**Background**

A pipeline and fire-watch operator flies its own fleet of unarmed camera aircraft and pays for their repairs. It works from clearings without a runway, and shares airspace with helicopters. It needs a small electric fixed-wing aircraft that carries a steerable day and thermal camera and watches for traffic ahead. The maker builds short runs of plastic and light-metal products, 150 aircraft a year. It cannot laminate fibre composites.

**Goals**

- Fly for four hours at 65 km/h, and reach 110 km/h in level flight.
- Carry a camera module of up to 1.5 kg that sees all round below the horizon and straight down.
- Watch forward for other aircraft, to at least 35° on each side.
- Come down at 5 m/s or less on rough ground, without the camera striking first.
- Be rigged by two people in 15 minutes.
- Let the operator replace outer parts that a hard landing breaks, using hand tools.

**Constraints**

- Span 2.8 m; length at most 1.2 m, propeller included; take-off mass at most 12 kg.
- No piece longer than 1.7 m in the van.
- Launch from the operator's catapult, which pushes at up to 10 g on two side necks. Each neck is 10 mm in diameter and 7 mm wide, and their centres are 124 mm apart.
- Flight loads of 5 g.
- Supply of 43.2 V nominal, to suit the chargers in use; at most 1 kW into the drive.
- Telemetry and video to the existing 2.4 GHz ground station.
- Rain showers, dust, -10 to +40 °C.
- Cost to build at most €9,000 without the camera module; tooling for the whole airframe at most €25,000.

---

## What 12 kg and no runway demand

I size at the limit of 12 kg, or 118 N.

- **Flight:** 5 g puts 12 × 9.81 × 5 / 2 = 294 N on each wing, centred about 594 mm out.
- **Launch:** 10 g gives 1,177 N, or 589 N per neck.
- **Landing:** with a lift coefficient of 1.0 and 0.88 m² of wing, the slowest flight is about 15 m/s. Sliding in would bring 1,300 J to the camera.

## Layout: no tail, no wheels

| Choice | Option | Result at the limits |
|---|---|---|
| Aircraft | **Flying wing, pusher propeller** | 1.07 m long with blades folded; nose free for cameras |
| | Wing and tail | Within 1.2 m the tail's arm is about 0.6 m, so it needs 0.24 m², a quarter more surface |
| | Multicopter, four 0.7 m rotors | About 1 kW to hover, so 0.8 h from the same battery |
| Landing | **Parachute and air cushion** | 4.4 m/s, 116 J |
| | Belly skid | 1,300 J, camera first |
| Wing skin | **Formed 0.75 mm ABS on ribs** | About 1.2 kg for both wings; cheap forms |
| | Sintered nylon, 1.2 mm | About 1.9 kg, in many joined pieces |
| | Injection moulding | Tools for skins 1.3 m long do not fit €25,000 |

The tooling limit settles the skins. Doubling their thickness would add 1.2 kg and use up the mass margin.

## A wing that slides onto a square tube

Each wing slides onto a 22 mm square 7075 tube with 2 mm walls, engaged over 200 mm. One M5 wing screw locks it. An 8 mm dowel 178 mm further aft takes the twist. A connector for servo and aerial mates in the same movement.

At the gap beside the fuselage the tube carries 294 N × 0.527 m = 155 N m. Its section modulus is 979 mm³, so the stress is 158 MPa, about a third of 7075's yield.

Outboard, two tapered 7075 caps and a 3 mm plywood web form the spar. At the inner end each cap carries at most 3.3 kN on 22 mm², or 150 MPa. Aluminium is strong enough here and costs less than carbon. A sintered box bonds caps, web and socket together. Spruce stringers and edge rods support the thin skins.

## Getting down without breaking the camera

A servo hook releases the top hatch, and a spring throws it open. The 2.4 m canopy (drag coefficient 2.2) sinks at √(2 × 118 / (1.225 × 2.2 × 4.52)) = 4.4 m/s. Four bridle legs hold the aircraft level.

A second hook frees a belly door, and a blower fills a 30-litre cushion. It delivers 14 m³/h in free flow, so filling takes at least 7.7 s, or 34 m of descent. The filled cushion reaches 180 mm below the camera ball. Stopping 116 J over that distance takes 645 N plus the weight, about 6.5 g on average.

## Cruise power, battery and drive

At 10.5 kg and 65 km/h I assume a zero-lift drag coefficient of 0.022. Drag is then about 6.4 N, or 115 W of useful power. With propeller, motor and avionics this becomes about 200 W. The pack holds 43.2 V × 19 Ah = 821 Wh and weighs 3.6 kg.

The 170 KV motor gives 9.55 / 170 = 0.056 N m/A. The controller limits supply to 19 A, which gives about 1.1 N m at full throttle.

| Axis | Needed | Available |
|---|---|---|
| Propeller | 0.3 N m in cruise, 1.1 at full throttle | 0.9 rated, 1.3 peak |
| Elevon, ±20° | 0.33 N m at 110 km/h (hinge coefficient 0.25 assumed) | 0.6 rated, 1.8 peak; 250:1 gears, equal 22 mm arms |
| Pan, endless | 0.03 N m to reach 90°/s in 0.1 s with 1.5 kg | 0.1 rated, direct |
| Tilt, +10 to -90° | 0.024 N m, likewise, plus imbalance | 0.07 rated, direct |
| Each latch | Friction only; the pull passes through the servo's axis | 0.5 peak, enough against about 120 N of pull at a friction of 0.3; the real pull is to be measured |

The motor's two bearings take the thrust. A blade of 20 g, centred about 90 mm out, pulls 1.3 kN at 8,000 rpm. That is 89 MPa in double shear on its 3 mm bolt shank.

In the pan axis, 1.5 kg at 10 g acts 75 mm below the lower bearing. With bearings 23.5 mm apart, the lower one sees about 620 N, within a 6803's static rating of about 0.9 kN.

## Nose and balance

Three fixed cameras look ahead and 40° to each side, and each sees 50° across. The camera ball hangs below on four rubber mounts. The centre of gravity belongs 16 to 33 mm ahead of the neutral point, or 5 to 10% of the mean chord. Six steel plates of 49 g in the nose, each worth 2 mm, are meant to balance a light camera head; a 1.5 kg module should need none.

## What each piece is made of

At 150 a year, sintering gives frames with bosses, rails and sleeves without tools. Formed skins must release from their forms, and their openings need corners that a router can cut.

| Pieces | Material | Process |
|---|---|---|
| Fuselage halves, 1.6 mm; wing skins, 0.75 mm | ABS | Vacuum formed, routed, painted |
| Frames, hatches, pannier, nose, ball, elevons, winglets | PA12 | Sintered |
| Ribs and webs | Plywood | Laser cut, varnished |
| Stringers, edge rods | Spruce | Sawn, varnished |
| Spar caps | 7075 | Laser cut |
| Joiners, carry-through | 7075 tube | Sawn, then milled or broached |
| Sockets | 6061 tube | Sawn, broached |
| Pan shaft; pan housing and ball lid | 7075; 6061 | Turned |
| Launch lugs, bridle spools | Stainless 303 | Turned |
| Trays, horns, hinge lugs | Phenolic laminate | Laser cut |

Motor, blades, servos, batteries, cameras, radio, parachute, cushion and blower are bought.

## Wires and hoses

One loom runs along the right wall from the power board in the tail to the avionics tray. Wing leads pass through 12 mm holes in the ribs. A slip ring carries supply, bus and video through the endless pan axis. Two silicone hoses join the pitot tube to its sensor.

## Building and opening it up

1. Bond spar, ribs and stringers into each lower skin, lay the cables, and close the wing.
2. Equip the frames on the bench, coat the power board and speed controller once they are soldered, battery lead included, then bond the frames between the fuselage halves.
3. Slide in the avionics tray from the front; add pannier and nose.
4. Pack the parachute and strap in the battery from above.
5. In the field, slide on the wings. The safety plug goes in last, on the catapult.

Winglets and pannier come off with two screws each, once their leads are unplugged. With winglet and pushrod off, an elevon comes free when its hinge wire is drawn out. The nose cover has four screws; behind it, sensor bridge, camera head and nose frame are unscrewed in turn.

## Check against the brief

- **Span and length:** met; 2.80 m, and 1.07 m with blades folded.
- **Mass:** 10.5 kg by design, but the pieces and leads add up to nearer 11 kg with a light camera head. The 12 kg limit is to be confirmed by weighing the first aircraft with a 1.5 kg module.
- **Four hours:** missed. 821 / 200 = 4.1 h drains the pack, with nothing left for climb or reserve. At 12 kg the drag due to lift grows from 2.5 to 2.5 × (12 / 10.5)² = 3.3 N, and cruise takes about 220 W. With a fifth kept back for climb and reserve, four hours then need 880 / 0.8 = 1,100 Wh, or 306 Wh/kg in the same mass. If no such pack can be bought, would the buyer accept 3.0 h?
- **110 km/h:** missed on a partly used pack. I estimate that it needs 47 V or more. The blades need a coarser pitch, to be worked out for a low pack. At launch they turn slower on the same power, so both the thrust and the motor's 1.3 N m peak are to be checked.
- **Camera load and view:** pan bearings allow 1.5 kg; balance is to be confirmed by weighing with either head before the first flight; yoke, tilt bearings and rubber mounts are to be tested at 10 g. Tilt reaches straight down and pan is endless, but the all-round view is missed dead aft, where the propeller's disc crosses it down to about 5.5° below the fuselage's level line, and further below the horizon in nose-up cruise. Clearing it would take a ball hung at least 190 - 112 = 78 mm lower, nearer the ground at landing; what the cruise angle adds, and whether the pannier then hides a strip too, are to be worked out. Would the buyer accept looking through the turning blades there?
- **Forward watch:** met by calculation. The outer cameras point 40° to each side and see 50° across, so the view reaches 40 + 25 = 65°. Lenses under 40° would leave gaps between the cameras; these overlap by 10°. The view through the windows is to be tested.
- **Sink rate:** not shown yet. I calculate 4.4 m/s at 12 kg, and 4.6 m/s in air of 40 °C, both at sea level. That leaves about 15% for a lower drag coefficient or thinner air. Drop tests must measure sink rate and opening shock; above 5 m/s, the canopy must grow.
- **Camera not striking first:** missed as drawn. The cushion reaches 180 mm below the ball but is centred about 420 mm behind it, so a nose-down landing could still bring the ball down first. The rear bridle legs must be longer, so that the aircraft hangs nose-up, at an angle to be found in drop tests. These must also prove the cushion's timing.
- **Catapult:** the necks match, at 10 mm in diameter, 7 mm wide and 124 mm between centres. The 10 g launch is to be tested, above all the bonds into the ABS shell.
- **5 g:** joiner and caps hold by calculation; carry-through, sockets, skins and bonds are to be load tested.
- **Van:** met; a wing measures 1.47 m corner to corner.
- **Rigging in 15 minutes:** to be tested.
- **Repair:** met for winglets, elevons, pannier and nose; a wing is swapped whole, by its one screw. A broken shell or bonded frame means a new fuselage. The operator needs one as a spare, with loom, motor, speed controller, power board and safety socket in it, since these are soldered or threaded in place. Moving the rest across with hand tools is to be tried.
- **Supply and power:** 43.2 V met. At 20 A a full pack would give 20 A × 50.4 V = 1,008 W before its voltage sags, which is over the 1 kW limit. The controller is therefore set to 19 A, or 958 W at most, to be tested on a thrust stand.
- **Radio:** 2.4 GHz, with an aerial in each winglet; range to be tested. The buyer must name the ground station's protocol, so that the modem can be matched to it.
- **Weather:** to be tested in showers, dust and from -10 to +40 °C. A cold pack gives less, so flight time at -10 °C is to be worked out. The battery bay is open to cooling air, so spray can enter from the tail. Water on 50 V parts can start a fire, so the power board and speed controller are coated, and the pack is bought sealed. Glue-lined heat-shrink covers the 50 V joints off the board, and silicone grease fills both 50 V plugs whenever they are joined.
- **Cost and tooling:** not costed. Formed skins, toolless frames and aluminium caps serve both limits, but parts and forms must be priced before the first form is ordered.

The model that follows doesn't yet have the longer bridle legs, the coarser blades, the 1,100 Wh pack or a lower ball. Bridle and blades hold up its release; pack and view aft wait for the buyer's answer.

design.py (build123d, millimetres) builds the pieces and their assembly, and ends with product, the parts list, where each made piece names the folder of its shop programs. Its other words: bodies: what moves as one, the first standing still; joins: how the copies of a body hold; joints: a tree, each at 0 in the pose drawn; stops: copies that meet at the end of a range; loops: pins that close a linkage; springs: their two ends; cables: drawn only; order: each copy with the way it comes from, and how far; show: about six seconds of the product at work; stands: false if it is held, hung or bolted down; yearly: how many are made in a year; spec: the ratings, loads, sizes and flows of such a product; drives: what moves each axis; tools: tool points with their payload; balances: it walks, flies, swims or balances; harnesses: wires and cables with their ends, holds and runs, cut to length. Part 1 of 4:

FILE: design.py
"""Electric flying wing of 2.8 m span, with a camera ball and collision avoidance cameras in its nose.

X points to the right tip, Y forward, Z up. Lofted airframe pieces share the aircraft's datum on the thrust line as their origin.
"""
import cmath
import math
from functools import cache

from build123d import *


# ---------------------------------------------------------------- general
FLIGHT_HEIGHT = 162  # thrust line above the lowest point
BOND = 0.15  # epoxy line
GAP = 0.3  # seam between shells
CUT, KEEP = Mode.SUBTRACT, Mode.INTERSECT
SIDES = (1, -1)  # right, left; upper, lower
RIGHT, LEFT, FORE, AFT, UP, DOWN = (1, 0, 0), (-1, 0, 0), (0, 1, 0), (0, -1, 0), (0, 0, 1), (0, 0, -1)

# ---------------------------------------------------------------- wing
SPAN = 2800
WINGLET_T = 8
TIP_X = SPAN / 2 - WINGLET_T / 2
ROOT_CHORD, TIP_CHORD = 422, 208
APEX_Y, ROOT_Z = 27, 5
SWEEP, DROOP = 23, 1.9
INCIDENCE, WASHOUT = 2, 3
THICKNESS, CAMBER, REFLEX_AT = 0.12, 0.17, 0.8  # NACA thickness on a reflexed cubic mean line
NACA = (0.2969, -0.126, -0.3516, 0.2843, -0.1036)
SKIN = 0.75
SKIN_END = 1386
SEAM_NOSE, SEAM_CORNER = (135, -30), (62, -165)  # slanted joint between stub and wing panel
SPAR_AT, CABLE_AT, HINGE_AT = 0.30, 0.44, 0.70  # shares of the chord
PLY = 3  # ribs and webs of weatherproof birch plywood
RIB_X = [275 + 145 * k for k in range(8)]
SOCKET_RIB_T, TIP_RIB_T, ROOT_RIB_T = 6, 10, 4
SPAR_FROM, SPAR_TO = 94, SKIN_END - TIP_RIB_T - 3
CAP_T, CAP_ROOT, CAP_TIP, CAP_SINK, CAP_LEAN = 1, 22, 10, 0.3, 1.2
STRINGER = (3, 6)
STRINGERS = {"Stringer": (785, {0.19: 6, 0.43: 5, 0.56: 5}), "Tip stringer": (312, {0.52: 8})}  # length; share of the chord and last rib
EDGE_RODS = {"Inner edge rod": (10, 146, 612), "Outer edge rod": (8, 711, 718)}  # diameter, first station, length
WEB_FROM, SADDLE_L, BOX_WALL = 72, 120, 2  # along the spar
DRAINS, DRAIN_D = [(266, 0.39), (994, 0.37), (1370, 0.38)], 3  # station and share of the chord
JOINER, JOINER_WALL, JOINER_X, JOINER_LEAD = 22, 2, (2, 268), 1  # milled outside
SOCKET, SOCKET_BORE, SOCKET_X = 25, JOINER + 0.1, (68, 278)  # broached inside
CARRY = 26  # its wall takes the prying of both joiners' short ends
JOINER_Y, JOINER_Z, JOINER_BOLT_X, CARRY_HALF, TUBE_HOLE = -142, 5, 30, 66, 5.3
LOCK_X, LOCK_SEAT, LOCK_NUT_Z = 178, 26, -14
DOWEL_Y, DOWEL_Z, DOWEL_X, DOWEL_L, DOWEL_HOLE, DOWEL_LEAD = -320, -4, 48, 30, 16, 2  # ISO 2338, 8 mm
PLUG_Y, PLUG_Z, PLUG_FACE, PLUG_DEPTH, PLUG_SCREWS = -95, 9, 112, 8.5, 25  # D-sub shell E
PLUG_SHELL, PLUG_PLAY = (19.3, 10.7), 0.8  # rear shell to IEC 60807, size E
ROOT_CABLE, WEB_SLOT_X, CABLE_WAY = (-113, 1), 345, 12  # cable ways in the ribs and the web

# ---------------------------------------------------------------- elevon and linkage
ELEVON_X, ELEVON_L, ELEVON_WALL, ELEVON_END_GAP = 912, 422, 0.9, 1
ELEVON_NEST = 48  # it lies across the powder bed's diagonal
SHROUD, REAR_SPAR_Y = 5, 14.5  # ahead of the hinge line
LUG_X, LUG_T, WIRE_D, WIRE_FROM, WIRE_L = (55, 210, 365), 3, 2, 46, 457
LUG_PLAY = (0.6, 3, 5)  # the lug beside the horn locates the elevon, and the others float
PIVOT_BORE, HINGE_BUSH = WIRE_D + 0.05, (4, 3)
BUSH_X = [x + (LUG_T + play) / 2 for x, play in zip(LUG_X, LUG_PLAY)]
LINK_X, LINK_L, LINK_LEAN, HORN_R, HORN_T = 20, 66, 3, 22, 2
WING_SERVO = dict(length=36, width=15, axis=8, up=7, down=23, ears=50, holes=43, spline=6)
LATCH_SERVO = dict(length=23, width=12, axis=6, up=5, down=19, ears=33, holes=28, spline=5)
EAR_T, EAR_X = 2.5, LINK_X - 13.5
SERVO_Y = LINK_L + WING_SERVO["axis"] - WING_SERVO["length"] / 2
SERVO_COVER, SERVO_SEAT = (68, 56), -10.5  # under the wing
SERVO_COVER_SCREWS = [(x, SERVO_Y + y, z) for x in (-29, 29) for y, z in ((-20, -13.6), (20, -16))]

# ---------------------------------------------------------------- winglet: lengths aft of the tip's nose, heights above it
WINGLET_ROWS = [(-13, 25, 140, 6), (-3, -4, 211, WINGLET_T), (118, 137, 193, WINGLET_T), (123, 146, 186, 4)]  # height, front, rear, thickness
WINGLET_SCREWS = [(42, 3), (122, 3)]
WINGLET_HOLLOW = [(84, -1), (100, -1), (112, 14), (180, 14), (174, 100), (144, 100), (62, 14), (76, 14)]
AERIAL_COVER = [(98, 16), (178, 16), (174, 72), (112, 72)]
AERIAL_KNOB = (155, 59)
AERIAL_AT, AERIAL_FLOOR = (140, 42), 2.8

# ---------------------------------------------------------------- fuselage
HULL_ROWS = [(-645, 25, 0), (-620, 29, 0), (-580, 38, 0), (-540, 47, 0), (-490, 54.5, 0), (-420, 58, 0),
             (-280, 58, -2), (-160, 58, -7), (-50, 58, -12), (65, 57, -14)]  # station, radius, height of the centre
WALL, SHELL_X = 1.6, 0.08
LINING, FLANGE_T, ROUTED_R = WALL + 0.1, 2, 4.5
TAIL_Y, FRONT_Y = HULL_ROWS[0][0], HULL_ROWS[-1][0]
MID_FRAME_Y, SPAR_FRAME_Y, TRAY_FRAME_Y, HOOP_Y, TAIL_HOOP = -256, -157, -127, (-475, -395, DOWEL_Y), (-582, -574)
HATCH_Y, HATCH_TOP_Y, SILL_Z = (-565, -268), -577, 21  # battery hatch
PARACHUTE_Y, PARACHUTE_Z = (MID_FRAME_Y, -163), 35
LINER_W, LINER_Y, LINER_Z, LINER_T, LINER_RAKE = 85, -175.5, (-54, 18), 1, 6.5  # the parachute's bay
AVIONICS_SILL, SEAL_W, LEDGE_T = [(-123, 39.5), (-55, 38), (47, 20)], 3, 3  # station and height
AVIONICS_SCREW_Y, AVIONICS_GRIP = (-114, 37), 3.5
STUB_WINDOW, AIR_INLET = ((-115, -60), (-4, 18)), ((-546, -520), (-31, -21))
SILL_HALF, GASKET_T, SQUEEZE = 46.7, 2, 0.65
HATCH_SCREW = (0, -553, 34)
HATCH_HINGE, HATCH_OPENS, KNUCKLE_X, KNUCKLE_BORE, BRIDLE_Y = (0, MID_FRAME_Y - 5, 49.5), 82, 9, 3.4, -245
ANCHOR_AT, ANCHOR_PIN, ANCHOR_SLOT, ANCHOR_W, BRIDLE_D = (52, HOOP_Y[1], 7), (4, 24), 6, 16, 2.5  # rear hard points of the bridle
SPRING_WIRE, SPRING_R, SPRING_TURNS, SPRING_PITCH, SPRING_LEG, SPRING_PRELOAD = 0.8, 2.6, 8.25, 1.1, 14, 90
LATCH_Z, LATCH_R, LATCH_SWING, HOOK_T, HOOK_SCREWS = 27, 12, 80, 1.5, 8
HOOK_Y = SPAR_FRAME_Y - LATCH_SERVO["up"] - 8
KEEPER_AT, KEEPER_GRIP = (0, HOOK_Y - HOOK_T - 6.5, 48.5), 3
PANNIER_W, PANNIER_Z, PANNIER_EDGE, PANNIER_WALL = 84, -90, 10, 1.4  # holds the cushion under the centre of gravity
PANNIER_SIDE = [(-438, -30, 0), (-402, PANNIER_Z, 24), (-116, PANNIER_Z, 30), (-48, -30, 0)]  # station, height, corner radius
BOAT_TAIL_Y, BOAT_TAIL, BOAT_TAIL_R = -275, 8, 300  # the pannier narrows aft: station, angle, blend
PANNIER_SEATS, PANNIER_GRIP = [(0, HOOP_Y[1], -59.5), (0, -114, -68.5)], 3
BELLY_HOLES_Y, BELLY_HOLE = [*(y for _, y, _ in PANNIER_SEATS), -100.5], 10.5  # for the pannier's bosses and leads
DOOR_Y, DOOR_INSET, DOOR_RIB, DOOR_OPENS, DOOR_LATCH_AT = (-378, -214), 11, 4, 90, (-18, -204, -71)
CUSHION_Y, DOOR_MOUTH = (-368, -232), 2.8
BLOWER_AT, BLOWER_D, BLOWER_H, BLOWER_INLET = (7, -151, PANNIER_Z + PANNIER_WALL), 48, 20, 32
BLOWER_SCREWS, BLOWER_EAR_Z, BLOWER_OUTLET, OUTLET = [(-20, -20), (20, 20)], 9, (14, -26, 12), (18, 13, 6)
LAUNCH_AT, SPOOL_L, LAUNCH_BAR, LAUNCH_THREAD, LAUNCH_DRILL = (56, MID_FRAME_Y - 2, -29), 12, 10, 15, 18
SPOOL = [(2.65, 0), (8, 0), (8, 2.5), (5, 2.5), (5, 9.5), (8, 9.5), (8, 11.5), (7.5, SPOOL_L), (2.65, SPOOL_L)]
PACK_Y, PACK_R, PACK_HALF, STRAP_Y = (-486, -268), 49.5, 45, (-445, -298)
PACK_HANDLE = (20, 100, 6)  # webbing loop: width, length, rise
PACK_STOP_T = 6
LOOM_X, LOOM_Z, LOOM_HIGH = 48, -16, 10

# ---------------------------------------------------------------- tail and propeller
MOTOR_Y, MOTOR_D, MOTOR_L, MOTOR_CIRCLE = -612, 42, 60, 30  # four M4 on a 30 mm circle
BULKHEAD_D, BULKHEAD_T, BULKHEAD_CIRCLE, BULKHEAD_TURNS, GROMMET_R = 53, 3, 49, (35, 145, 215, 325), 18
PROP_D, PROP_PITCH, PROP_ANGLE = 380, 254, 35
HUB_D, HUB_T, HUB_L, HUB_W, HUB_BORE, HUB_SLOT, HUB_SLOT_FROM, BLADE_PIN, PEG_R = 30, 14, 62, 16, 8.05, 8.1, 15, 24, 8
BLADE_Z, HUB_FLOOR, BLADE_FOLDS = 8.5, 2.9, 90  # a fork's floor stops its blade square to the shaft, and its end in line with it
BLADE_BOLT, BLADE_SHANK = (3, 22), 15  # a blade turns on the plain shank, which bears in both cheeks of its fork
BLADE_ROWS = [(34, 13, 7), (50, 21, 5), (80, 30, 4), (115, 30, 3.2), (150, 24, 2.4), (178, 15, 1.6), (PROP_D / 2, 7, 1)]  # radius, chord, thickness
SPINNER_L, SPINNER_THREAD, SPINNER_BORE, SPINNER_BAR_Z = 26, 13, 16, 21
ESC_AT, ESC_SCREWS = (0, -550, -27), (33, 36)
SAFETY_AT, SAFETY_SCREWS = (0, -503, -50), 25  # XT60 panel socket

# ---------------------------------------------------------------- boards and avionics, all
BOARD_T, TRAY_T = 1.6, 2
POWER_AT, POWER_BOARD, POWER_HOLES = (0, -525, -4), (66, 64), [(x, y) for x in (-28, 28) for y in (-17, 27)]
TRAY_Z, TRAY_HALF = -22, 52
DAMPER_H = 8
AUTOPILOT_AT, AUTOPILOT_BOARD, AUTOPILOT_HOLES = (0, -30, TRAY_Z + DAMPER_H), (80, 60), [(x, y) for x in (-35, 35) for y in (-25, 25)]
RADIO_AT, RADIO_HOLES, MAST_H = (0, -97, TRAY_Z), [(x, y) for x in (-17, 17) for y in (-19.5, 19.5)], 30
VISION_AT, VISION_HOLES = (0, 32, TRAY_Z), [(x, y) for x in (-32, 32) for y in (-15, 15)]
BACKUP_AT, BACKUP = (0, 5, TRAY_Z - TRAY_T), (31, 58, 20)
GIMBAL_BOARD, GIMBAL_BOARD_Y, GIMBAL_HOLES, GIMBAL_POST = (64, 50), -7, [(x, y) for x in (-27, 27) for y in (-24, 13)], 10
# Headers, in the order of their references: series, middle, turn, and the nets from pin 1 on.
LOOM_NETS = ["+12V", "GND", "+12V", "GND", "CURRENT", "VOLTAGE", "THROTTLE", "GND"]
BUS_NETS = ["VGIMBAL", "CANH", "CANL", "GND"]
POWER_SOCKETS = {"loom": ("XH", (26.5, 3), 90, LOOM_NETS), "throttle": ("GH", (20, -27), 0, ["THROTTLE", "GND"])}
AUTOPILOT_SOCKETS = {  # headers that one lead could reach differ in series or number of pins
    "loom": ("XH", (31, 6), 90, LOOM_NETS),
    "right": ("PH", (34, -14), 90, ["RIGHT", "VSERVO", "GND"]),
    "left": ("PH", (-34, -15), 90, ["LEFT", "VSERVO", "GND"]),
    "latch": ("GH", (-22, -25), 180, ["LATCH", "VLATCH", "GND"]),
    "blower": ("GH", (-35, -4), 90, ["VBLOWER", "BLOWER"]),
    "backup": ("XT30", (-35, 10), 90, ["GND", "VBACKUP"]),
    "receiver": ("GH", (5, -25), 180, ["+5V", "GNSS_TX", "GNSS_RX", "SCL", "SDA", "GND"]),
    "radio": ("GH", (-8, -25), 180, ["VRADIO", "RADIO_TX", "RADIO_RX", "GND"]),
    "vision": ("GH", (-12, 25), 0, ["VVISION", "VISION_TX", "VISION_RX", "GND"]),
    "airspeed": ("SH", (7, 25), 0, ["+5V", "SCL", "SDA", "GND"]),
    "gimbal": ("PH", (23, 25), 0, BUS_NETS),
    "door": ("ZH", (24, -26), 0, ["DOOR", "VDOOR", "GND"]),
}
GIMBAL_SOCKETS = {
    "bus": ("PH", (16, -27.5), 180, BUS_NETS),
    "video": ("GH", (-16, -27), 180, ["DAY", "GND", "THERMAL", "GND"]),
    "pan": ("GH", (8.5, -18), 90, ["PAN_U", "PAN_V", "PAN_W"]),
    "ring": ("GH", (0, 13), 0, ["VTILT", *BUS_NETS[1:], "VCAMERA", "DAY", "ZOOM", "GND", "VCAMERA", "THERMAL", "PALETTE", "GND"]),
}
ENCODER_RING = (15, 22, 5)  # the angle sensor lies over its rim, in a field of 44 to 56 mT
BATTERY_PADS, MOTOR_PADS, XT60_PITCH, WIRE_HOLE = (3.6, -13), (3.6, 22), 7.2, 3

# ---------------------------------------------------------------- nose
NOSE_R, NOSE_Z, COLLAR_Y, DOME_Y = 68, HULL_ROWS[-1][2], 80, 125
NOSE_BORE, NOSE_CIRCLE, COVER_SCREW_Y, COVER_SCREW_TURNS = 98, 96, 86, (-25, 5, 175, 205)
GIRDER_X, GIRDER_Z, GIRDER_END = 42, -21, 159
BRIDGE_W, BRIDGE_FLANK = 2 * GIRDER_X + 9, 64  # a full web from both girders up to the cameras' shelf carries the trim plates
EYE_TURNS, EYE_R, EYE_Z = (-40, 0, 40), 46, 12  # avoidance cameras
EYE_WINDOW, EYE_GLASS = 22, 1
# The centre of gravity belongs 5 to 10% of the mean chord ahead of the neutral point. Each trim plate brings it 2 mm forward; a 1.5 kg camera module needs none.
TRIM_PLATE, TRIM_T, TRIM_COUNT, TRIM_BOLTS = (64, 34), 3, 6, 40
PITOT_AT, AIRSPEED_AT = (0, 156, 30), (0, 80, 39)

# ---------------------------------------------------------------- camera head, from the ball's centre, all
BALL_AT, BALL_R, BALL_HALF, BALL_FACE, BALL_WALL = (0, DOME_Y, -112), 50, 30, 43, 2
CHEEK_X, DECK_Z, DECK_T = BALL_HALF + 0.6, 62, 3
DECK_SCREWS = [(x, y) for x in (-42, 42) for y in (-11, 11)]
LID_T, LID_CIRCLE, LID_TURNS, LID_SEAT = 3, 71, (90, 210, 330), 7
LID_SPIGOT = (LID_CIRCLE - LID_SEAT - 0.1, 1)
RIM_X = -BALL_HALF + LID_T + GASKET_T - SQUEEZE
DAY_X, DAY_WINDOW, THERMAL_X, THERMAL_WINDOW = 11, 22, -13, 18
BRACKET_T, BRACKET_BEND, BRACKET_Z, BRACKET_X, BRACKET_Y, BRACKET_FOOT, BRACKET_LEG = 1.5, 1.5, -15, (-23, 24.5), (-20, 24), -30, 28
BRACKET_SCREWS = [(-8, -25), (8, -25)]
CAMERA_SCREWS = [(DAY_X, -14), (DAY_X, 17), (THERMAL_X - 6, 17), (THERMAL_X + 6, 17)]
TILT_RANGE, TILT_MOTOR_D, TILT_MOTOR_L, TILT_CIRCLE, PRONG_R = (-90, 10), 35, 13.5, 19, 26
CAP_X, CAP_D, CAP_SCREWS, TIE_BRIDGE, BUSH_T = -43, 36, 29, (-43.5, 35), 3
FLANGE_Z, HOUSING_Z, LOWER_BEARING_Z, STACK_Z, UPPER_BEARING_Z, PLATE_Z = DECK_Z + DECK_T, 71, 72.5, 82, 96, 99
FLANGE_CIRCLE, HOUSING_CIRCLE, PAN_LEAD_R, SLIP_SCREWS = 26, 45, 17, 20
HOUSING_THREAD, HOUSING_DRILL, RETAINER_T, TILT_SEAT, TILT_SEAT_X = 8, 10, 1, 21.03, -36
HEAD_DAMPERS = [(x, y) for x in (-GIRDER_X, GIRDER_X) for y in (-24, 24)]
MOUNT_D, MOUNT_NECK, MOUNT_H = 12, 8, 14
# Turned pieces: radius and height, outside and bore, both from the lower end upward.
TIGHT = 0.004  # on the radius of a bearing's seat: k5 shafts, N7 bores
PAN_SHAFT = ([(17, 0), (17, 5), (9.7, 5), (9.7, 7.5), (8.5 + TIGHT, 7.5), (8.5 + TIGHT, 12.5), (8.48, 13), (8.48, 30.7), (8.2, 31),
              (7.5 + TIGHT, 31), (7.5 + TIGHT, 36.3), (7.48, 36.6), (7.48, 43.5), (7, 44)], [(2.55, 0), (2.55, 30), (5, 30), (5, 44)])  # seats of a 6803 and a 6802
PAN_GROOVE = (14.3, 36, 1.1)  # DIN 471, 15 mm
PAN_HOUSING = ([(16, 0), (25, 6), (25, 25)],
               [(11.75, 0), (11.75, 1.5), (13 - TIGHT, 1.5), (13 - TIGHT, 6.2), (13.3, 6.5), (19, 6.5), (19, 11), (20.02, 11), (20.02, 24.6), (20.4, 25)])
PAN_CAP = ([(19.6, -2), (20, -1.6), (20, 0), (25, 0), (25, 3), (14, 3), (14, 5)], [(10.75, -2), (10.75, 0), (12 - TIGHT, 0), (12 - TIGHT, 4.7), (12.3, 5)])
ROTOR_SPACER = ([(9.7, 0), (9.7, 2.5)], [(8.55, 0), (8.55, 2.5)])
BALL_LID = ([(42, 0), (42, 0.5), (40, LID_T), (7.2, LID_T), (7.2, 4), (6 + TIGHT, 4), (6 + TIGHT, 11), (5.5, 11.5)], [(4, 0), (4, 11.5)])  # seat of a 6801
LID_GROOVE = (11.5, 9, 1.1)  # DIN 471, 12 mm

# ---------------------------------------------------------------- standard parts: head diameter and height, flats and height
HEADS = {"ISO4762": {2: (3.8, 2), 2.5: (4.5, 2.5), 3: (5.5, 3), 4: (7, 4), 5: (8.5, 5)}, "ISO7380": {3: (5.7, 1.65), 4: (7.6, 2.2)},
         "ISO7045": {2: (4, 1.6)}, "ISO10642": {3: (6.72, 1.86), 4: (8.96, 2.48)}, "TAPPING": {2.2: (4.2, 1.8), 2.9: (5.5, 2.4)}}
NUTS = {2: (4, 1.6, 0), 3: (5.5, 2.4, 4), 5: (8, 4.7, 6)}
PILOT = {2.2: 1.7, 2.9: 2.3}


# ================================================================ places and plain solids
def at(origin, z=UP, x=None):
    """The place whose Z axis points along z."""
    return Plane(origin=origin, x_dir=x, z_dir=z).location


def spot(place, *xyz):
    return (place * Pos(*xyz)).position


def way(place, direction=UP):
    return spot(place, *direction) - place.position


def both(*places, flip=False):
    """Places on the right, then their twins on the left. A flat piece is flipped over."""
    across = lambda v: Vector(-v.X, v.Y, v.Z)
    return [*places, *(at(across(p.position), across(way(p)) * (-1 if flip else 1), across(way(p, RIGHT))) for p in places)]


def circle_of(diameter, turns=(45, 135, 225, 315)):
    return [(diameter / 2 * math.cos(math.radians(t)), diameter / 2 * math.sin(math.radians(t))) for t in turns]


def around(middle, size):
    return middle - size / 2, middle + size / 2


def block(xs, ys, zs):
    """A box between pairs of limits; a single number is a size about zero."""
    limits = [sorted(v) if isinstance(v, tuple) else around(0, v) for v in (xs, ys, zs)]
    return Solid.make_box(*(b - a for a, b in limits), Plane(tuple(a for a, _ in limits)))


def rod(diameter, start, direction, length):
    return Solid.make_cylinder(diameter / 2, length, Plane(origin=start, z_dir=direction))


def prism(corners, plane, low, high):
    face = Face(Wire.make_polygon([plane.from_local_coords((u, v, low)) for u, v in corners]))
    return Solid.extrude(face, plane.z_dir * (high - low))


def ball(radius):
    return Solid.make_sphere(radius, Plane(origin=(0, 0, 0), x_dir=AFT, z_dir=RIGHT))


def countersink(place, d, depth):
    """Room for an ISO 10642 screw whose head's top lies at the place."""
    head, high = HEADS["ISO10642"][d]
    return place * turned([(0, -depth), (d / 2 + 0.2, -depth), (d / 2 + 0.2, 0.2 - high), (head / 2, 0), (head / 2, 4), (0, 4)])


def turned(outside, bore=(), groove=None):
    with BuildPart() as piece:
        with BuildSketch(Plane.XZ):
            with BuildLine():
                Polyline(*outside, *bore[::-1], close=True)
            make_face()
        revolve(axis=Axis.Z)
        if groove:
            with BuildSketch(Plane.XY.offset(groove[1])):
                Circle(groove[0])
                Circle(groove[0] / 2, mode=CUT)
            extrude(amount=groove[2], mode=CUT)
    return piece.part


def left_hand(right):
    with BuildPart() as left:
        add(right.mirror(Plane.YZ))
    return left.part


# ================================================================ lines of the wing
def foil_point(tip, share, side, out):
    """A point of the centreline's (tip = 0) or the tip's section, standing out from the skin's inner face."""
    chord = TIP_CHORD if tip else ROOT_CHORD

    def outline(u):
        f = u * u
        half = NACA[0] * u + math.copysign(1, u) * sum(k * f ** n for n, k in enumerate(NACA[1:], 1))
        return chord * complex(f - SPAR_AT, CAMBER * f * (1 - f) * (REFLEX_AT - f) + 5 * THICKNESS * half)

    u, x = side * math.sqrt(share), tip * TIP_X
    along = outline(u + 1e-5) - outline(u - 1e-5)
    p = (outline(u) + out * 1j * along / abs(along)) * cmath.rect(1, math.radians(tip * WASHOUT - INCIDENCE))
    return Vector(x, APEX_Y - x * math.tan(math.radians(SWEEP)) - SPAR_AT * chord - p.real, ROOT_Z - x * math.tan(math.radians(DROOP)) + p.imag)


def wing_point(where, share, side=1, out=0.0):
    """Where the straight line from root to tip at that share of the chord meets a station or a plane."""
    a, b = foil_point(0, share, side, out), foil_point(1, share, side, out)
    return a + (b - a) * ((where.origin - a).dot(where.z_dir) / (b - a).dot(where.z_dir) if isinstance(where, Plane) else where / TIP_X)


def mean_point(where, share):
    return (wing_point(where, share, 1) + wing_point(where, share, -1)) / 2


def skin_z(x, y, side, out=0.0):
    """Height of the upper or lower face over a point of the plan."""
    low, high = 0, 1
    for _ in range(20):
        share = (low + high) / 2
        low, high = (share, high) if wing_point(x, share, side, out).Y > y else (low, share)
    return wing_point(x, share, side, out).Z


def foil_curve(where, side, out, first=0.0, last=1.0, steps=14):
    roots = [math.sqrt(first) + (math.sqrt(last) - math.sqrt(first)) * k / steps for k in range(steps + 1)]
    return Edge.make_spline([wing_point(where, u * u, side, out) for u in roots], parameters=list(range(steps + 1)))


def wing_layer(top, bottom, stations, last=1.0):
    """The solid between two faces of the wing, each given by its side and how far it stands out."""
    sections = []
    for x in stations:
        a, b = foil_curve(x, *top, last=last), foil_curve(x, *bottom, last=last)
        sections.append(Wire([a, b, *(Edge.make_line(a @ t, b @ t) for t in (0, 1) if (a @ t - b @ t).length > 1e-4)]))
    return Solid.make_loft(sections, ruled=True)


def wing_body(out, *stations, last=0.96):
    return wing_layer((1, out), (-1, out), stations, last)


def along_span(a, b):
    """The place at a whose X runs to b, with Y level and forward."""
    x = (b - a).normalized()
    return at(a, x.cross(Vector(UP).cross(x)), x)


def stub_plan(grow):
    """Plan of the fuselage's stub, grown toward the wing panel."""
    (x0, y0), (x1, y1) = SEAM_NOSE, SEAM_CORNER
    slope = (x0 - x1) / (y0 - y1)
    edge = lambda y: (x1 + slope * (y - y1) + grow * math.hypot(1, slope), y)
    return [(20, 40), edge(40), edge(y1 - grow), (20, y1 - grow)]


HINGE = along_span(mean_point(ELEVON_X, HINGE_AT), mean_point(TIP_X, HINGE_AT))
LINKAGE = HINGE * Rot(LINK_LEAN, 0, 0)
SPAR = along_span(mean_point(SPAR_FROM, SPAR_AT), mean_point(SPAR_TO, SPAR_AT)) * Rot(90, 0, 0)
REAR_SPAR = HINGE * Pos(0, REAR_SPAR_Y, 0) * Rot(90, 0, 0)
SPAR_L = round((mean_point(SPAR_TO, SPAR_AT) - SPAR.position).length)
CAPS = [along_span(*(wing_point(x, SPAR_AT, s, -CAP_SINK - CAP_T / 2) for x in (SPAR_FROM, SPAR_TO))) * Rot(CAP_LEAN, 0, 0) for s in SIDES]
WINGLET = Plane(origin=(TIP_X, APEX_Y - TIP_X * math.tan(math.radians(SWEEP)), ROOT_Z - TIP_X * math.tan(math.radians(DROOP))), x_dir=AFT, z_dir=LEFT)
ELEVON = HINGE * Rot(0, 0, -ELEVON_NEST)


def spar_point(spar, x):
    return spar.position + way(spar, RIGHT) * ((x - spar.position.X) / way(spar, RIGHT).X)


def rib_hole(x, share):
    """Radius of a lightening hole."""
    return round(0.28 * (wing_point(x, share, 1).Z - wing_point(x, share, -1).Z))


def stringer_place(length, share, rib, side):
    """A stringer stands on edge under the skin, and ends just past its last rib."""
    normal = wing_point(0, share, side, 1) - wing_point(0, share, side)
    sink = STRINGER[1] / 2 + STRINGER[0] / 2 * abs(normal.Y) + 0.08
    return along_span(*(wing_point(x, share, side, -sink) for x in (RIB_X[rib - 1] + PLY, TIP_X))) * Pos(-length, 0, 0)


def edge_rod_place(diameter, station):
    """A round rod fills the leading edge, so that both skins lap onto it."""
    a, b = (wing_point(x, 0, 1, -(diameter / 2 + BOND) / math.cos(math.radians(SWEEP))) for x in (station, TIP_X))
    return along_span(a, b)


def rib_thickness(x):
    return SOCKET_RIB_T if x == RIB_X[0] else PLY


# ================================================================ lines of the fuselage
def hull_at(y):
    """Radius and centre height at a station, on a smooth curve through the rows."""
    k = max(i for i, row in enumerate(HULL_ROWS[:-1]) if i == 0 or row[0] <= y)
    step = HULL_ROWS[k + 1][0] - HULL_ROWS[k][0]
    t, sizes = (y - HULL_ROWS[k][0]) / step, []
    for column in (1, 2):
        rates = [(b[column] - a[column]) / (b[0] - a[0]) for a, b in zip(HULL_ROWS, HULL_ROWS[1:])]
        slopes = [rates[0], *(2 * p * q / (p + q) if p * q > 0 else 0 for p, q in zip(rates, rates[1:])), rates[-1]]
        a, b = HULL_ROWS[k][column], HULL_ROWS[k + 1][column]
        sizes.append(a + t * t * (3 - 2 * t) * (b - a) + step * t * (1 - t) * ((1 - t) * slopes[k] - t * slopes[k + 1]))
    return sizes


def half_width(y, z, inset=0.0):
    radius, centre = hull_at(y)
    return math.sqrt((radius - inset) ** 2 - (z - centre) ** 2)


@cache
def hull(inset=0.0):
    """The fuselage's body; it runs a little past both ends."""
    stations = [TAIL_Y - 5 + (FRONT_Y - TAIL_Y + 10) * k / 14 for k in range(15)]
    return Solid.make_loft([Wire.make_circle(hull_at(y)[0] - inset, Plane(origin=(0, y, hull_at(y)[1]), x_dir=(-0.2, 0, -1), z_dir=FORE)) for y in stations])


def inside_hull(*solids):
    """Bosses, trimmed so that they end within a hatch's wall."""
    return [s for solid in solids for s in (solid & hull(WALL / 2)).solids()]


def hull_band(outer, inner, region):
    return (hull(outer) & region).solid().cut(hull(inner)).solids()


def sill_outline(inset, limit, aft):
    """Plan of the battery hatch's sill."""
    right = [(min(half_width(y, SILL_Z + GASKET_T) - inset, limit), y) for y in (HATCH_Y[1], -420, -460, -490, -515, -540, aft)]
    return right + [(-x, y) for x, y in right[::-1]]


# ================================================================ wing pieces
def root_line(side):
    """Plan of a skin's inner edge: along the stub's seam, then along the fuselage."""
    seam = stub_plan(GAP)[1:3]
    line = []
    for y in (seam[1][1], -190, -215, -240, -270, -300, -340, -380, -430):
        x = 55
        for _ in range(3):
            x = max(half_width(y, skin_z(x, y, side, out), -2 * GAP) for out in (0, SKIN))
        line.append((x, y))
    return seam + line


def plan_of(place, xs, ys, z=0.0):
    return [tuple(spot(place, x, y, z))[:2] for x, y in ((xs[0], ys[0]), (xs[0], ys[1]), (xs[1], ys[1]), (xs[1], ys[0]))]


ELEVON_NOTCH = plan_of(HINGE, (-ELEVON_END_GAP, ELEVON_L + ELEVON_END_GAP), (-110, SHROUD))
SKIN_WINDOW = {1: plan_of(LINKAGE, around(LINK_X, 7), around(LINK_L, 26), 16),
               -1: plan_of(LINKAGE, around(0, SERVO_COVER[0] + 1), around(SERVO_Y, SERVO_COVER[1] + 1), -15)}
WINDOW_R, LOCK_WELL = 3, 22
DRAIN_PLAN = [(x, wing_point(x, share, -1).Y) for x, share in DRAINS]


def skin_edge(x, share, side):
    """A point of the plan where the leading (0) or trailing (1) edge is trimmed square."""
    return x, wing_point(x, share, side).Y + (0.2 if share else SKIN - 0.1)


def skin_plan(side):
    """A skin's trim line and openings."""
    with BuildSketch() as plan:
        Polygon(*root_line(side), (SKIN_END, -820), (SKIN_END, -500), align=None)
        Polygon(*(skin_edge(x, share, side) for x, share in ((0, 0), (0, 1), (TIP_X, 1), (TIP_X, 0))), align=None, mode=KEEP)
        with BuildSketch(mode=CUT) as opening:
            Polygon(*SKIN_WINDOW[side][::-1], align=None)
            fillet(opening.vertices(), WINDOW_R)
        Polygon(*ELEVON_NOTCH[::-1], align=None, mode=CUT)
        with Locations(*ELEVON_NOTCH[1:3]):
            Circle(1.5, mode=CUT)  # crack stops
        if side > 0:
            with Locations((LOCK_X, JOINER_Y)):
                Circle(LOCK_WELL / 2, mode=CUT)
        else:
            with Locations(*DRAIN_PLAN):
                Circle(DRAIN_D / 2, mode=CUT)
    return plan.sketch


@cache
def wing_skin(side):
    with BuildPart() as skin:
        add(wing_layer((side, SKIN), (side, 0), (0, *RIB_X[::2], TIP_X)))
        extrude(skin_plan(side), amount=100, both=True, mode=KEEP)
    return skin.part


def make_right_upper_skin():
    return wing_skin(1)


def make_right_lower_skin():
    return wing_skin(-1)


def make_left_upper_skin():
    return left_hand(wing_skin(1))


def make_left_lower_skin():
    return left_hand(wing_skin(-1))


@cache
def make_rib(number):
    """A streamwise rib, counted from the root; its origin lies on the main spar."""
    x = RIB_X[number - 1]
    thick, origin = rib_thickness(x), mean_point(x, SPAR_AT)
    flat = lambda p: (p.Y - origin.Y, p.Z - origin.Z)
    depth = lambda share: wing_point(x, share, 1).Z - wing_point(x, share, -1).Z

    def edge_point(share, side):
        """The square edge stands back by as much as the swept skin leans over it."""
        normal = wing_point(x, share, side, 1) - wing_point(x, share, side)
        lean = (wing_point(x + 1, share, side) - wing_point(x, share, side)).dot(normal)
        return flat(wing_point(x, share, side, -0.08 - abs(lean) * thick / 2))

    slot = (PLY + 0.3) / way(SPAR, RIGHT).X - thick * way(SPAR, RIGHT).Y / way(SPAR, RIGHT).X
    cap = (CAP_ROOT + (CAP_TIP - CAP_ROOT) * (x - SPAR_FROM) / (SPAR_TO - SPAR_FROM)) / way(SPAR, RIGHT).X + slot - PLY + 1.2
    rear = flat(spar_point(REAR_SPAR, x))
    skew = lambda place, width: (width + BOND - thick * way(place, RIGHT).Y) / way(place, RIGHT).X
    rod_d, rod_from, _ = [row for row in EDGE_RODS.values() if row[1] < x][-1]
    edge_rod = edge_rod_place(rod_d, rod_from)
    with BuildPart() as rib:
        with BuildSketch():
            with BuildLine():
                contour = Spline([edge_point(0.93 * (k / 20) ** 2, 1 if k > 0 else -1) for k in range(-20, 21)])
                Line(contour @ 1, contour @ 0)
            make_face()
            Rectangle(slot, 40, align=(Align.CENTER, Align.MIN), mode=CUT)
            with Locations(*[(0, s * (depth(SPAR_AT) / 2 - CAP_SINK - CAP_T - 0.6 + 5)) for s in SIDES]):
                Rectangle(cap, 10, mode=CUT)
            if x < ELEVON_X:
                with Locations(rear):
                    Rectangle(slot, 40, align=(Align.CENTER, Align.MIN), mode=CUT)
            else:
                with Locations((rear[0] + slot / 2, 0)):
                    Rectangle(200, 80, align=(Align.MAX, Align.CENTER), mode=CUT)
            with Locations(flat(mean_point(x, CABLE_AT))):
                Circle(CABLE_WAY / 2, mode=CUT)
            with Locations((flat(spar_point(edge_rod, x))[0] - skew(edge_rod, rod_d) / 2, 0)):
                Rectangle(20, 80, align=(Align.MIN, Align.CENTER), mode=CUT)
            for length, rows in STRINGERS.values():
                for place, side in [(stringer_place(length, *row, s), s) for row in rows.items() for s in SIDES if number <= row[1]]:
                    if place.position.X < x:
                        with Locations(flat(spar_point(place, x) + (0, 0, side * 2))):
                            Rectangle(skew(place, STRINGER[0]), STRINGER[1] + 4.4, mode=CUT)
            if number == 1:
                with Locations((JOINER_Y - origin.Y, JOINER_Z - origin.Z)):
                    Rectangle(SOCKET + 0.2, SOCKET + 0.2, mode=CUT)
                with Locations((ROOT_CABLE[0] - origin.Y, ROOT_CABLE[1] - origin.Z)):
                    Circle(CABLE_WAY / 2, mode=CUT)
            else:
                with Locations(flat(mean_point(x, 0.12))):
                    Circle(rib_hole(x, 0.12), mode=CUT)
        extrude(amount=thick / 2, both=True)
    return rib.part


def spar_web(spar, sink, ribs):
    """An upright web, with half-lap slots from below for the ribs."""
    flat = lambda p: tuple(Plane(spar).to_local_coords(p))[:2]
    stations = [spar_point(spar, SPAR_FROM + (SPAR_TO - SPAR_FROM) * k / 3) for k in range(4)]
    top, bottom = ([flat(Vector(p.X, p.Y, skin_z(p.X, p.Y, s, -sink))) for p in stations] for s in SIDES)
    run = way(spar, RIGHT)
    with BuildSketch() as web:
        Polygon(*bottom, *top[::-1], align=None)
        for x in ribs:
            with Locations(flat(spar_point(spar, x) + Vector(0, 0, 0.15))):
                Rectangle((rib_thickness(x) + 0.3 - PLY * run.Y) / run.X, 40, -math.degrees(math.asin(run.Z)), (Align.CENTER, Align.MAX), CUT)
    return web.sketch


@cache
def make_spar_web():
    flat = lambda x, z: tuple(Plane(SPAR).to_local_coords(Vector(x, spar_point(SPAR, x).Y, z)))[:2]
    with BuildPart() as web:
        with BuildSketch():
            add(spar_web(SPAR, CAP_SINK + CAP_T + 0.08, RIB_X))
            Rectangle(2 * WEB_FROM, 80, mode=CUT)  # it begins in the spar box, behind the socket
            with Locations(flat(WEB_SLOT_X, spar_point(SPAR, WEB_SLOT_X).Z)):
                SlotOverall(30, CABLE_WAY, mode=CUT)  # cable way
        extrude(amount=PLY / 2, both=True)
    return web.part


@cache
def make_rear_spar():
    with BuildPart() as web:
        with BuildSketch():
            add(spar_web(REAR_SPAR, 0.3, [x for x in RIB_X if x < ELEVON_X]))
            with Locations(*[(x, 0) for x in LUG_X]):
                Rectangle(LUG_T + 0.2, 5.2, mode=CUT)
        extrude(amount=PLY / 2, both=True)
    return web.part


@cache
def make_spar_cap():
    with BuildPart() as cap:
        with BuildSketch():
            Polygon((0, CAP_ROOT / 2), (0, -CAP_ROOT / 2), (SPAR_L, -CAP_TIP / 2), (SPAR_L, CAP_TIP / 2), align=None)
        extrude(amount=CAP_T / 2, both=True)
    return cap.part


@cache
def make_stringer(name):
    with BuildPart() as stringer:
        with BuildSketch(Plane.YZ):
            Rectangle(*STRINGER)
        extrude(amount=STRINGERS[name][0])
    return stringer.part


@cache
def make_edge_rod(name):
    diameter, _, length = EDGE_RODS[name]
    with BuildPart() as edge_rod:
        with BuildSketch(Plane.YZ):
            Circle(diameter / 2)
        extrude(amount=length)
    return edge_rod.part


def square_tube(size, bore, ends, holes, lead_in=0):
    """Along X; holes: station and direction."""
    with BuildPart() as tube:
        with BuildSketch(Plane.YZ.offset(ends[0])):
            Rectangle(size, size)
            Rectangle(bore, bore, mode=CUT)
        extrude(amount=ends[1] - ends[0])
        if lead_in:
            chamfer(tube.faces().sort_by(Axis.X)[-1].outer_wire().edges(), lead_in)
        for x, direction in holes:
            with Locations(at((x, 0, 0), direction)):
                Cylinder(TUBE_HOLE / 2, 2 * size, mode=CUT)
    return tube.part


SOCKET_HOLES = [(LOCK_X, UP)]
JOINER_HOLES = [(JOINER_BOLT_X, FORE), (LOCK_X, UP)]
CARRY_HOLES = [(s * JOINER_BOLT_X, FORE) for s in SIDES]


@cache
def make_wing_socket():
    return square_tube(SOCKET, SOCKET_BORE, SOCKET_X, SOCKET_HOLES)


@cache
def make_wing_joiner():
    return square_tube(JOINER, JOINER - 2 * JOINER_WALL, JOINER_X, JOINER_HOLES, JOINER_LEAD)


def make_carry_through():
    return square_tube(CARRY, SOCKET_BORE, (-CARRY_HALF, CARRY_HALF), CARRY_HOLES)


def socket_way(play, size=SOCKET):
    return block(600, around(JOINER_Y, size + play), around(JOINER_Z, size + play))


def plug_cutout(xs):
    """Window and screw pilots for a D-sub of shell E."""
    pilots = [rod(PILOT[2.2], (xs[0], y, PLUG_Z), RIGHT, xs[1] - xs[0]) for y in around(PLUG_Y, PLUG_SCREWS)]
    return [block(xs, around(PLUG_Y, PLUG_SHELL[0] + PLUG_PLAY), around(PLUG_Z, PLUG_SHELL[1] + PLUG_PLAY)), *pilots]


@cache
def make_right_root_rib():
    floor = PLUG_FACE + PLUG_DEPTH
    with BuildPart() as rib:
        add(hull(-ROOT_RIB_T - 0.5) & block((30, 80), (-400, SEAM_CORNER[1] - 2), (-30, 40)))
        add(prism(stub_plan(ROOT_RIB_T), Plane.XY, -31, 41))
        add(block((85, floor + 6), around(PLUG_Y, 41), around(PLUG_Z, 23)))
        add(rod(14, (DOWEL_X, DOWEL_Y, DOWEL_Z), RIGHT, DOWEL_L + 2))
        add(wing_body(-0.1, 25, 160, last=0.95), mode=KEEP)
        add(prism(stub_plan(GAP), Plane.XY, -50, 50), mode=CUT)
        add(hull(-0.5), mode=CUT)
        add([socket_way(0.3), block((70, floor), around(PLUG_Y, 37), around(PLUG_Z, 19))], mode=CUT)
        add([*plug_cutout((floor, floor + 7)), rod(8.1, (DOWEL_X, DOWEL_Y, DOWEL_Z), RIGHT, DOWEL_L)], mode=CUT)
    return rib.part


def make_left_root_rib():
    return left_hand(make_right_root_rib())


@cache
def make_right_tip_rib():
    face = TIP_X - SKIN_END
    with BuildPart() as rib:
        add(wing_body(-0.1, SKIN_END - TIP_RIB_T, SKIN_END))
        for s, h in WINGLET_SCREWS:
            add(WINGLET * rod(5, (s, h, face), UP, TIP_RIB_T), mode=CUT)
        for share in (0.1, 0.32, CABLE_AT):
            add(rod(12, mean_point(TIP_X, share), LEFT, 30), mode=CUT)
        add(HINGE * rod(WIRE_D + 0.2, (ELEVON_L, 0, 0), RIGHT, 100), mode=CUT)
    return rib.part


def make_left_tip_rib():
    return left_hand(make_right_tip_rib())


@cache
def make_right_spar_box():
    """Hands the wing's moment to the socket: a saddle between both caps, and a closed wedge between web and socket out to the first rib.

     The box also has the wing screw's cup, and holds its captive nut."""
    end, lock = RIB_X[0] - SOCKET_RIB_T / 2 - BOND, (LOCK_X, JOINER_Y)
    sleeve, behind = SOCKET + 2 * BOX_WALL, JOINER_Y - SOCKET / 2 - BOX_WALL
    with BuildPart() as room:
        add(block((SPAR_FROM, end - 3), (behind, -260), 100))
        add(wing_body(-3, SPAR_FROM - 20, end + 20), mode=KEEP)
        add([SPAR * block(600, 100, PLY + 2 * BOX_WALL), SPAR * block(2 * (WEB_FROM - 8), 100, 300)], mode=CUT)
    with BuildPart() as box:
        add([SPAR * block((0, SADDLE_L), 70, CAP_ROOT), block((SPAR_FROM - 4.5, end), around(JOINER_Y, sleeve), around(JOINER_Z, sleeve))])
        add(SPAR * block((0, 300), 72, (0, -80)) & block((SPAR_FROM, end), (behind + BOX_WALL - 0.3, -260), 120))
        add([rod(LOCK_WELL + 6, (*lock, LOCK_SEAT - 2), UP, 12), rod(14, (*lock, LOCK_NUT_Z - 1), UP, LOCK_SEAT - LOCK_NUT_Z)])
        add(wing_body(-0.1, SPAR_FROM - 20, end + 20), mode=KEEP)
        add(room.part, mode=CUT)
        add([socket_way(0.3), block((LOCK_X + 16, end - 20), (JOINER_Y - 4, JOINER_Y + 20), 80)], mode=CUT)
        add([cap * block((-1, 300), CAP_ROOT + 0.4, (-side * (CAP_T / 2 + 0.08), side * 10)) for cap, side in zip(CAPS, SIDES)], mode=CUT)
        add(SPAR * block((WEB_FROM - 2, 300), 100, PLY + 0.3), mode=CUT)
        add([rod(LOCK_WELL, (*lock, LOCK_SEAT), UP, 12), rod(5.5, (*lock, LOCK_SEAT), DOWN, 50)], mode=CUT)
        add(rod(16, (end, behind - 22, JOINER_Z - 2), LEFT, 5), mode=CUT)  # lets the powder out
        with BuildSketch(Plane((*lock, LOCK_NUT_Z + NUTS[5][1]))):
            RegularPolygon(NUTS[5][0] / 2 + 0.1, 6, major_radius=False)
        extrude(amount=-10, mode=CUT)
    return box.part


def make_left_spar_box():
    return left_hand(make_right_spar_box())


def elevon_body(out, ends, last):
    """From the round nose on the hinge line to a share of the chord."""
    sections = []
    for x in ends:
        plane = Plane(origin=spot(HINGE, x, 0, 0), z_dir=way(HINGE, RIGHT))
        top, bottom = (foil_curve(plane, s, out, HINGE_AT, last, 4) for s in SIDES)
        nose = spot(HINGE, x, (top @ 0 - bottom @ 0).length / 2, 0)
        sections.append(Wire([top, Edge.make_line(top @ 1, bottom @ 1), bottom, Edge.make_three_point_arc(bottom @ 0, nose, top @ 0)]))
    return HINGE.inverse() * Solid.make_loft(sections, ruled=True)


@cache
def make_right_elevon():
    nest, horn = Rot(0, 0, ELEVON_NEST), Rot(LINK_LEAN, 0, 0)
    with BuildPart() as room:
        add(elevon_body(SKIN - ELEVON_WALL, (2, ELEVON_L - 2), 0.97))
        add([block(around(x, 20), (-7, 20), 40) for x in LUG_X], mode=CUT)  # knuckles
        add(horn * block(around(LINK_X, 6), (-25, 20), 40), mode=CUT)
    with BuildPart() as elevon:
        add(nest * elevon_body(SKIN, (0, ELEVON_L), 1))
        add(nest * room.part, mode=CUT)
        add([nest * block(around(x, LUG_T + play), (-5.5, 20), 40) for x, play in zip(LUG_X, LUG_PLAY)], mode=CUT)
        add([nest * rod(HINGE_BUSH[0] + 0.2, (x, 0, 0), RIGHT, HINGE_BUSH[1]) for x in BUSH_X], mode=CUT)
        add(nest * rod(WIRE_D + 0.5, (WIRE_FROM - 0.5, 0, 0), RIGHT, ELEVON_L), mode=CUT)
        add(nest * horn * block(around(LINK_X, HORN_T + 0.2), (-22.1, -3.9), (0, 20)), mode=CUT)
        add([nest * rod(7, (x - 3, -16, 0), RIGHT, 6) for x in (0, ELEVON_L)], mode=CUT)  # drains
    return elevon.part


def make_left_elevon():
    with BuildPart() as elevon:
        add(make_right_elevon().mirror(Plane.XZ))
    return elevon.part


@cache
def make_hinge_lug():
    shoulder = REAR_SPAR_Y - PLY / 2
    with BuildPart() as lug:
        with BuildSketch():
            Circle(4.5)
            Rectangle(shoulder, 9, align=(Align.MIN, Align.CENTER))
            Rectangle(shoulder + 2 * PLY, 5, align=(Align.MIN, Align.CENTER))
            Circle(PIVOT_BORE / 2, mode=CUT)
        extrude(amount=LUG_T / 2, both=True)
    return lug.part


@cache
def make_hinge_bush():
    """Bonded into the elevon's knuckle, with a wire through all three to line them up."""
    radius, length = HINGE_BUSH[0] / 2, HINGE_BUSH[1]
    return turned([(radius, 0), (radius, length - 0.3), (radius - 0.3, length)], [(PIVOT_BORE / 2, 0), (PIVOT_BORE / 2, length)])


@cache
def make_hinge_wire():
    return pin(WIRE_D, WIRE_L)


@cache
def make_horn():
    with BuildPart() as horn:
        with BuildSketch():
            with BuildLine():
                Polyline((-2.8, HORN_R + 2.8), (-22, 8), (-22, 0), (-4, 0), (-4, 11.5), (2.8, HORN_R - 2.8))
                ThreePointArc((2.8, HORN_R - 2.8), (2.8, HORN_R + 2.8), (-2.8, HORN_R + 2.8))
            make_face()
            with Locations((0, HORN_R)):
                Circle(PIVOT_BORE / 2, mode=CUT)
        extrude(amount=HORN_T / 2, both=True)
    return horn.part

def cover_outline(grow, top):
    with BuildPart() as outline:
        with BuildSketch(Plane.XY.offset(top)):
            with Locations((0, SERVO_Y)):
                RectangleRounded(SERVO_COVER[0] + 2 * grow, SERVO_COVER[1] + 2 * grow, WINDOW_R + grow)
        extrude(amount=-20)
    return outline.part


@cache
def make_right_servo_frame():
    with BuildPart() as frame:
        add(cover_outline(5, SERVO_SEAT + 6))
        add(LINKAGE.inverse() * wing_body(-0.1, 840, 1000), mode=KEEP)
        add(cover_outline(GAP, SERVO_SEAT), mode=CUT)
        add(block(48, around(SERVO_Y, SERVO_COVER[1] - 1), 40), mode=CUT)
        add([rod(4, (x, y, SERVO_SEAT), UP, 8) for x, y, _ in SERVO_COVER_SCREWS], mode=CUT)
    return frame.part


def make_left_servo_frame():
    with BuildPart() as frame:
        add(make_right_servo_frame().mirror(Plane.XZ))
    return frame.part


@cache
def make_right_servo_cover():
    with BuildPart() as cover:
        add(cover_outline(0, SERVO_SEAT))
        add(LINKAGE.inverse() * wing_body(SKIN, 840, 1000), mode=KEEP)
        add(block((EAR_X - 9, EAR_X), around(SERVO_Y, WING_SERVO["ears"] + 2), (SERVO_SEAT, 6)))
        add(block(60, around(SERVO_Y, WING_SERVO["length"] + 0.6), WING_SERVO["width"] + 0.4), mode=CUT)
        add([rod(PILOT[2.2], (EAR_X, y, 0), LEFT, 10) for y in around(SERVO_Y, WING_SERVO["holes"])], mode=CUT)
        add([countersink(at(p, DOWN), 3, 8) for p in SERVO_COVER_SCREWS], mode=CUT)
    return cover.part


def make_left_servo_cover():
    with BuildPart() as cover:
        add(make_right_servo_cover().mirror(Plane.XZ))
    return cover.part


def aerial_outline(grow):
    with BuildSketch() as outline:
        Polygon(*AERIAL_COVER, align=None)
        fillet(outline.vertices(), 8)
        if grow:
            offset(amount=grow)
    return outline.sketch


@cache
def make_right_winglet():
    sections = []
    for height, front, rear, thick in WINGLET_ROWS:
        nose, wedge, half = 0.22 * (rear - front), 18, thick / 2
        point = lambda s, t: WINGLET.from_local_coords((s, height, t))
        flanks = [point(*p) for p in ((front + nose, half), (rear - wedge, half), (rear, 0.5), (rear, -0.5), (rear - wedge, -half), (front + nose, -half))]
        edges = [Edge.make_bezier(point(front, 0), point(front, half), flanks[0]), *(Edge.make_line(a, b) for a, b in zip(flanks, flanks[1:])),
                 Edge.make_bezier(flanks[-1], point(front, -half), point(front, 0))]
        sections.append(Wire(edges))
    with BuildPart() as winglet:
        add(Solid.make_loft(sections, ruled=True))
        add(wing_body(SKIN, SKIN_END, TIP_X, last=1))
        add(prism(WINGLET_HOLLOW, WINGLET, -AERIAL_FLOOR, 2), mode=CUT)
        extrude(WINGLET.offset(WINGLET_T / 2 - 1) * aerial_outline(GAP), amount=1.5, dir=LEFT, mode=CUT)
        extrude(WINGLET * aerial_outline(-4), amount=4, dir=LEFT, mode=CUT)
        add(WINGLET * rod(13, (*AERIAL_KNOB, -3), UP, 6))
        add(WINGLET * rod(5, (*AERIAL_KNOB, -5), UP, 10), mode=CUT)
        add(rod(7, spot(HINGE, WIRE_FROM + WIRE_L + 0.6, 0, 0), LEFT, 10), mode=CUT)  # shuts in the end of the hinge wire
        add(WINGLET * block((85, 99), (0, 11), (0, 11)), mode=CUT)  # way for the aerial's cable
        add([countersink(WINGLET.location * at((s, h, -WINGLET_T / 2), DOWN), 4, 20) for s, h in WINGLET_SCREWS], mode=CUT)
    return winglet.part


def make_left_winglet():
    return left_hand(make_right_winglet())


@cache
def make_aerial_cover():
    with BuildPart() as cover:
        with BuildSketch():
            add(aerial_outline(0))
            with Locations(AERIAL_KNOB):
                Circle(2.2, mode=CUT)
        extrude(amount=0.5, both=True)
    return cover.part


# ================================================================ fuselage pieces
NOSE = at((0, FRONT_Y, NOSE_Z), FORE, LEFT)
MOTOR = at((0, MOTOR_Y, 0), AFT, RIGHT)
LATCH = at((0, SPAR_FRAME_Y, LATCH_Z), AFT, RIGHT)
BLOWER = Pos(*BLOWER_AT)
DOOR_LATCH = at(DOOR_LATCH_AT, AFT, LEFT)
LATCHES = [LATCH, DOOR_LATCH]
LATCH_PIN = at((0, LATCH_R, SPAR_FRAME_Y - HOOK_Y + HOOK_T + 8.5), DOWN)
DOOR_HINGE = (0, DOOR_Y[0], PANNIER_Z)
AVIONICS_SEATS = [(0, y, round(sum(hull_at(y)) - 0.3 - AVIONICS_GRIP, 1)) for y in AVIONICS_SCREW_Y]


def paired(*solids):
    return [*solids, *(s.mirror(Plane.YZ) for s in solids)]


def side_view(corners):
    """An outline seen from the right: station, height and corner radius."""
    with BuildSketch() as outline:
        with BuildLine():
            Polyline(*[corner[:2] for corner in corners], close=True)
        make_face()
        for y, z, radius in corners:
            if radius:
                fillet(outline.vertices().sort_by_distance((y, z, 0))[0], radius)
    return outline.face()


def across(corners):
    return Solid.extrude(Plane.YZ.offset(-80) * side_view(corners), (160, 0, 0))


def window(ys, zs, radius=ROUTED_R):
    return [(ys[0], zs[0], radius), (ys[1], zs[0], radius), (ys[1], zs[1], radius), (ys[0], zs[1], radius)]


TOP_OPENING = [(HATCH_TOP_Y, 70, 0), (HATCH_Y[0], SILL_Z, ROUTED_R), (PARACHUTE_Y[0], SILL_Z, ROUTED_R), (PARACHUTE_Y[1], PARACHUTE_Z, ROUTED_R), (PARACHUTE_Y[1], 70, 0)]


def avionics_outline(gap):
    """The sill follows the wing stubs, and both ends are raked."""
    (rear, rear_z), (knee, knee_z), (front, front_z) = AVIONICS_SILL
    return [(rear + gap - 5, 70, 0), (rear + gap, rear_z + gap, ROUTED_R - gap), (knee, knee_z + gap, 0), (front - gap, front_z + gap, ROUTED_R - gap), (front - gap + 5, 70, 0)]


def anchor_outline(gap, top):
    return window(around(ANCHOR_AT[1], ANCHOR_W + 2 * gap), (ANCHOR_AT[2] - 8 - gap, top))


SHELL_OPENINGS = {
    "top hatches": TOP_OPENING,
    "bridle anchor": anchor_outline(GAP, SILL_Z + 6),
    "avionics hatch": avionics_outline(0),
    "safety plug": window(around(SAFETY_AT[1], 20 + 2 * GAP), (-75, SAFETY_AT[2] + 3 + GAP)),
    "carry-through": window(around(JOINER_Y, CARRY + 4), around(JOINER_Z, CARRY + 4)),
    "wing leads": window(*STUB_WINDOW),
    "air inlet": window(*AIR_INLET),
    "launch lug": window(around(LAUNCH_AT[1], 17), around(LAUNCH_AT[2], 17), 8),
}


@cache
def make_right_shell():
    with BuildPart() as shell:
        add(hull_band(0, WALL, block((SHELL_X, 70), (TAIL_Y, FRONT_Y - BOND), 200)))
        add([across(corners) for corners in SHELL_OPENINGS.values()], mode=CUT)
        add([rod(DOWEL_HOLE, (DOWEL_X, DOWEL_Y, DOWEL_Z), RIGHT, 20), *(rod(BELLY_HOLE, (0, y, 0), DOWN, 80) for y in BELLY_HOLES_Y)], mode=CUT)
    return shell.part


def make_left_shell():
    return left_hand(make_right_shell())


@cache
def make_right_stub():
    with BuildPart() as room:
        add(wing_body(SKIN - WALL, 26, 160))
        add(prism(stub_plan(-2), Plane.XY, -50, 50) & block(300, (TRAY_FRAME_Y + 1, 30), 110), mode=KEEP)
        add(hull(-2), mode=CUT)
    with BuildPart() as stub:
        add(wing_body(SKIN, 25, 160) & prism(stub_plan(0), Plane.XY, -50, 50))
        add(block((80, PLUG_FACE), around(PLUG_Y, 36), around(PLUG_Z, 18)))
        add(hull(-0.1), mode=CUT)
        add(room.part, mode=CUT)
        add([block((40, 62), *STUB_WINDOW), block((70, PLUG_FACE - 6), around(PLUG_Y, 32), around(PLUG_Z, 14)), socket_way(0.3, CARRY)], mode=CUT)
        add(plug_cutout((PLUG_FACE - 7, PLUG_FACE)), mode=CUT)
    return stub.part


def make_left_stub():
    return left_hand(make_right_stub())


def flanges(*regions):
    """Strips along the shells' inside, by which a frame is bonded."""
    return [s for region in regions for s in region.cut(hull(LINING + FLANGE_T)).solids()]
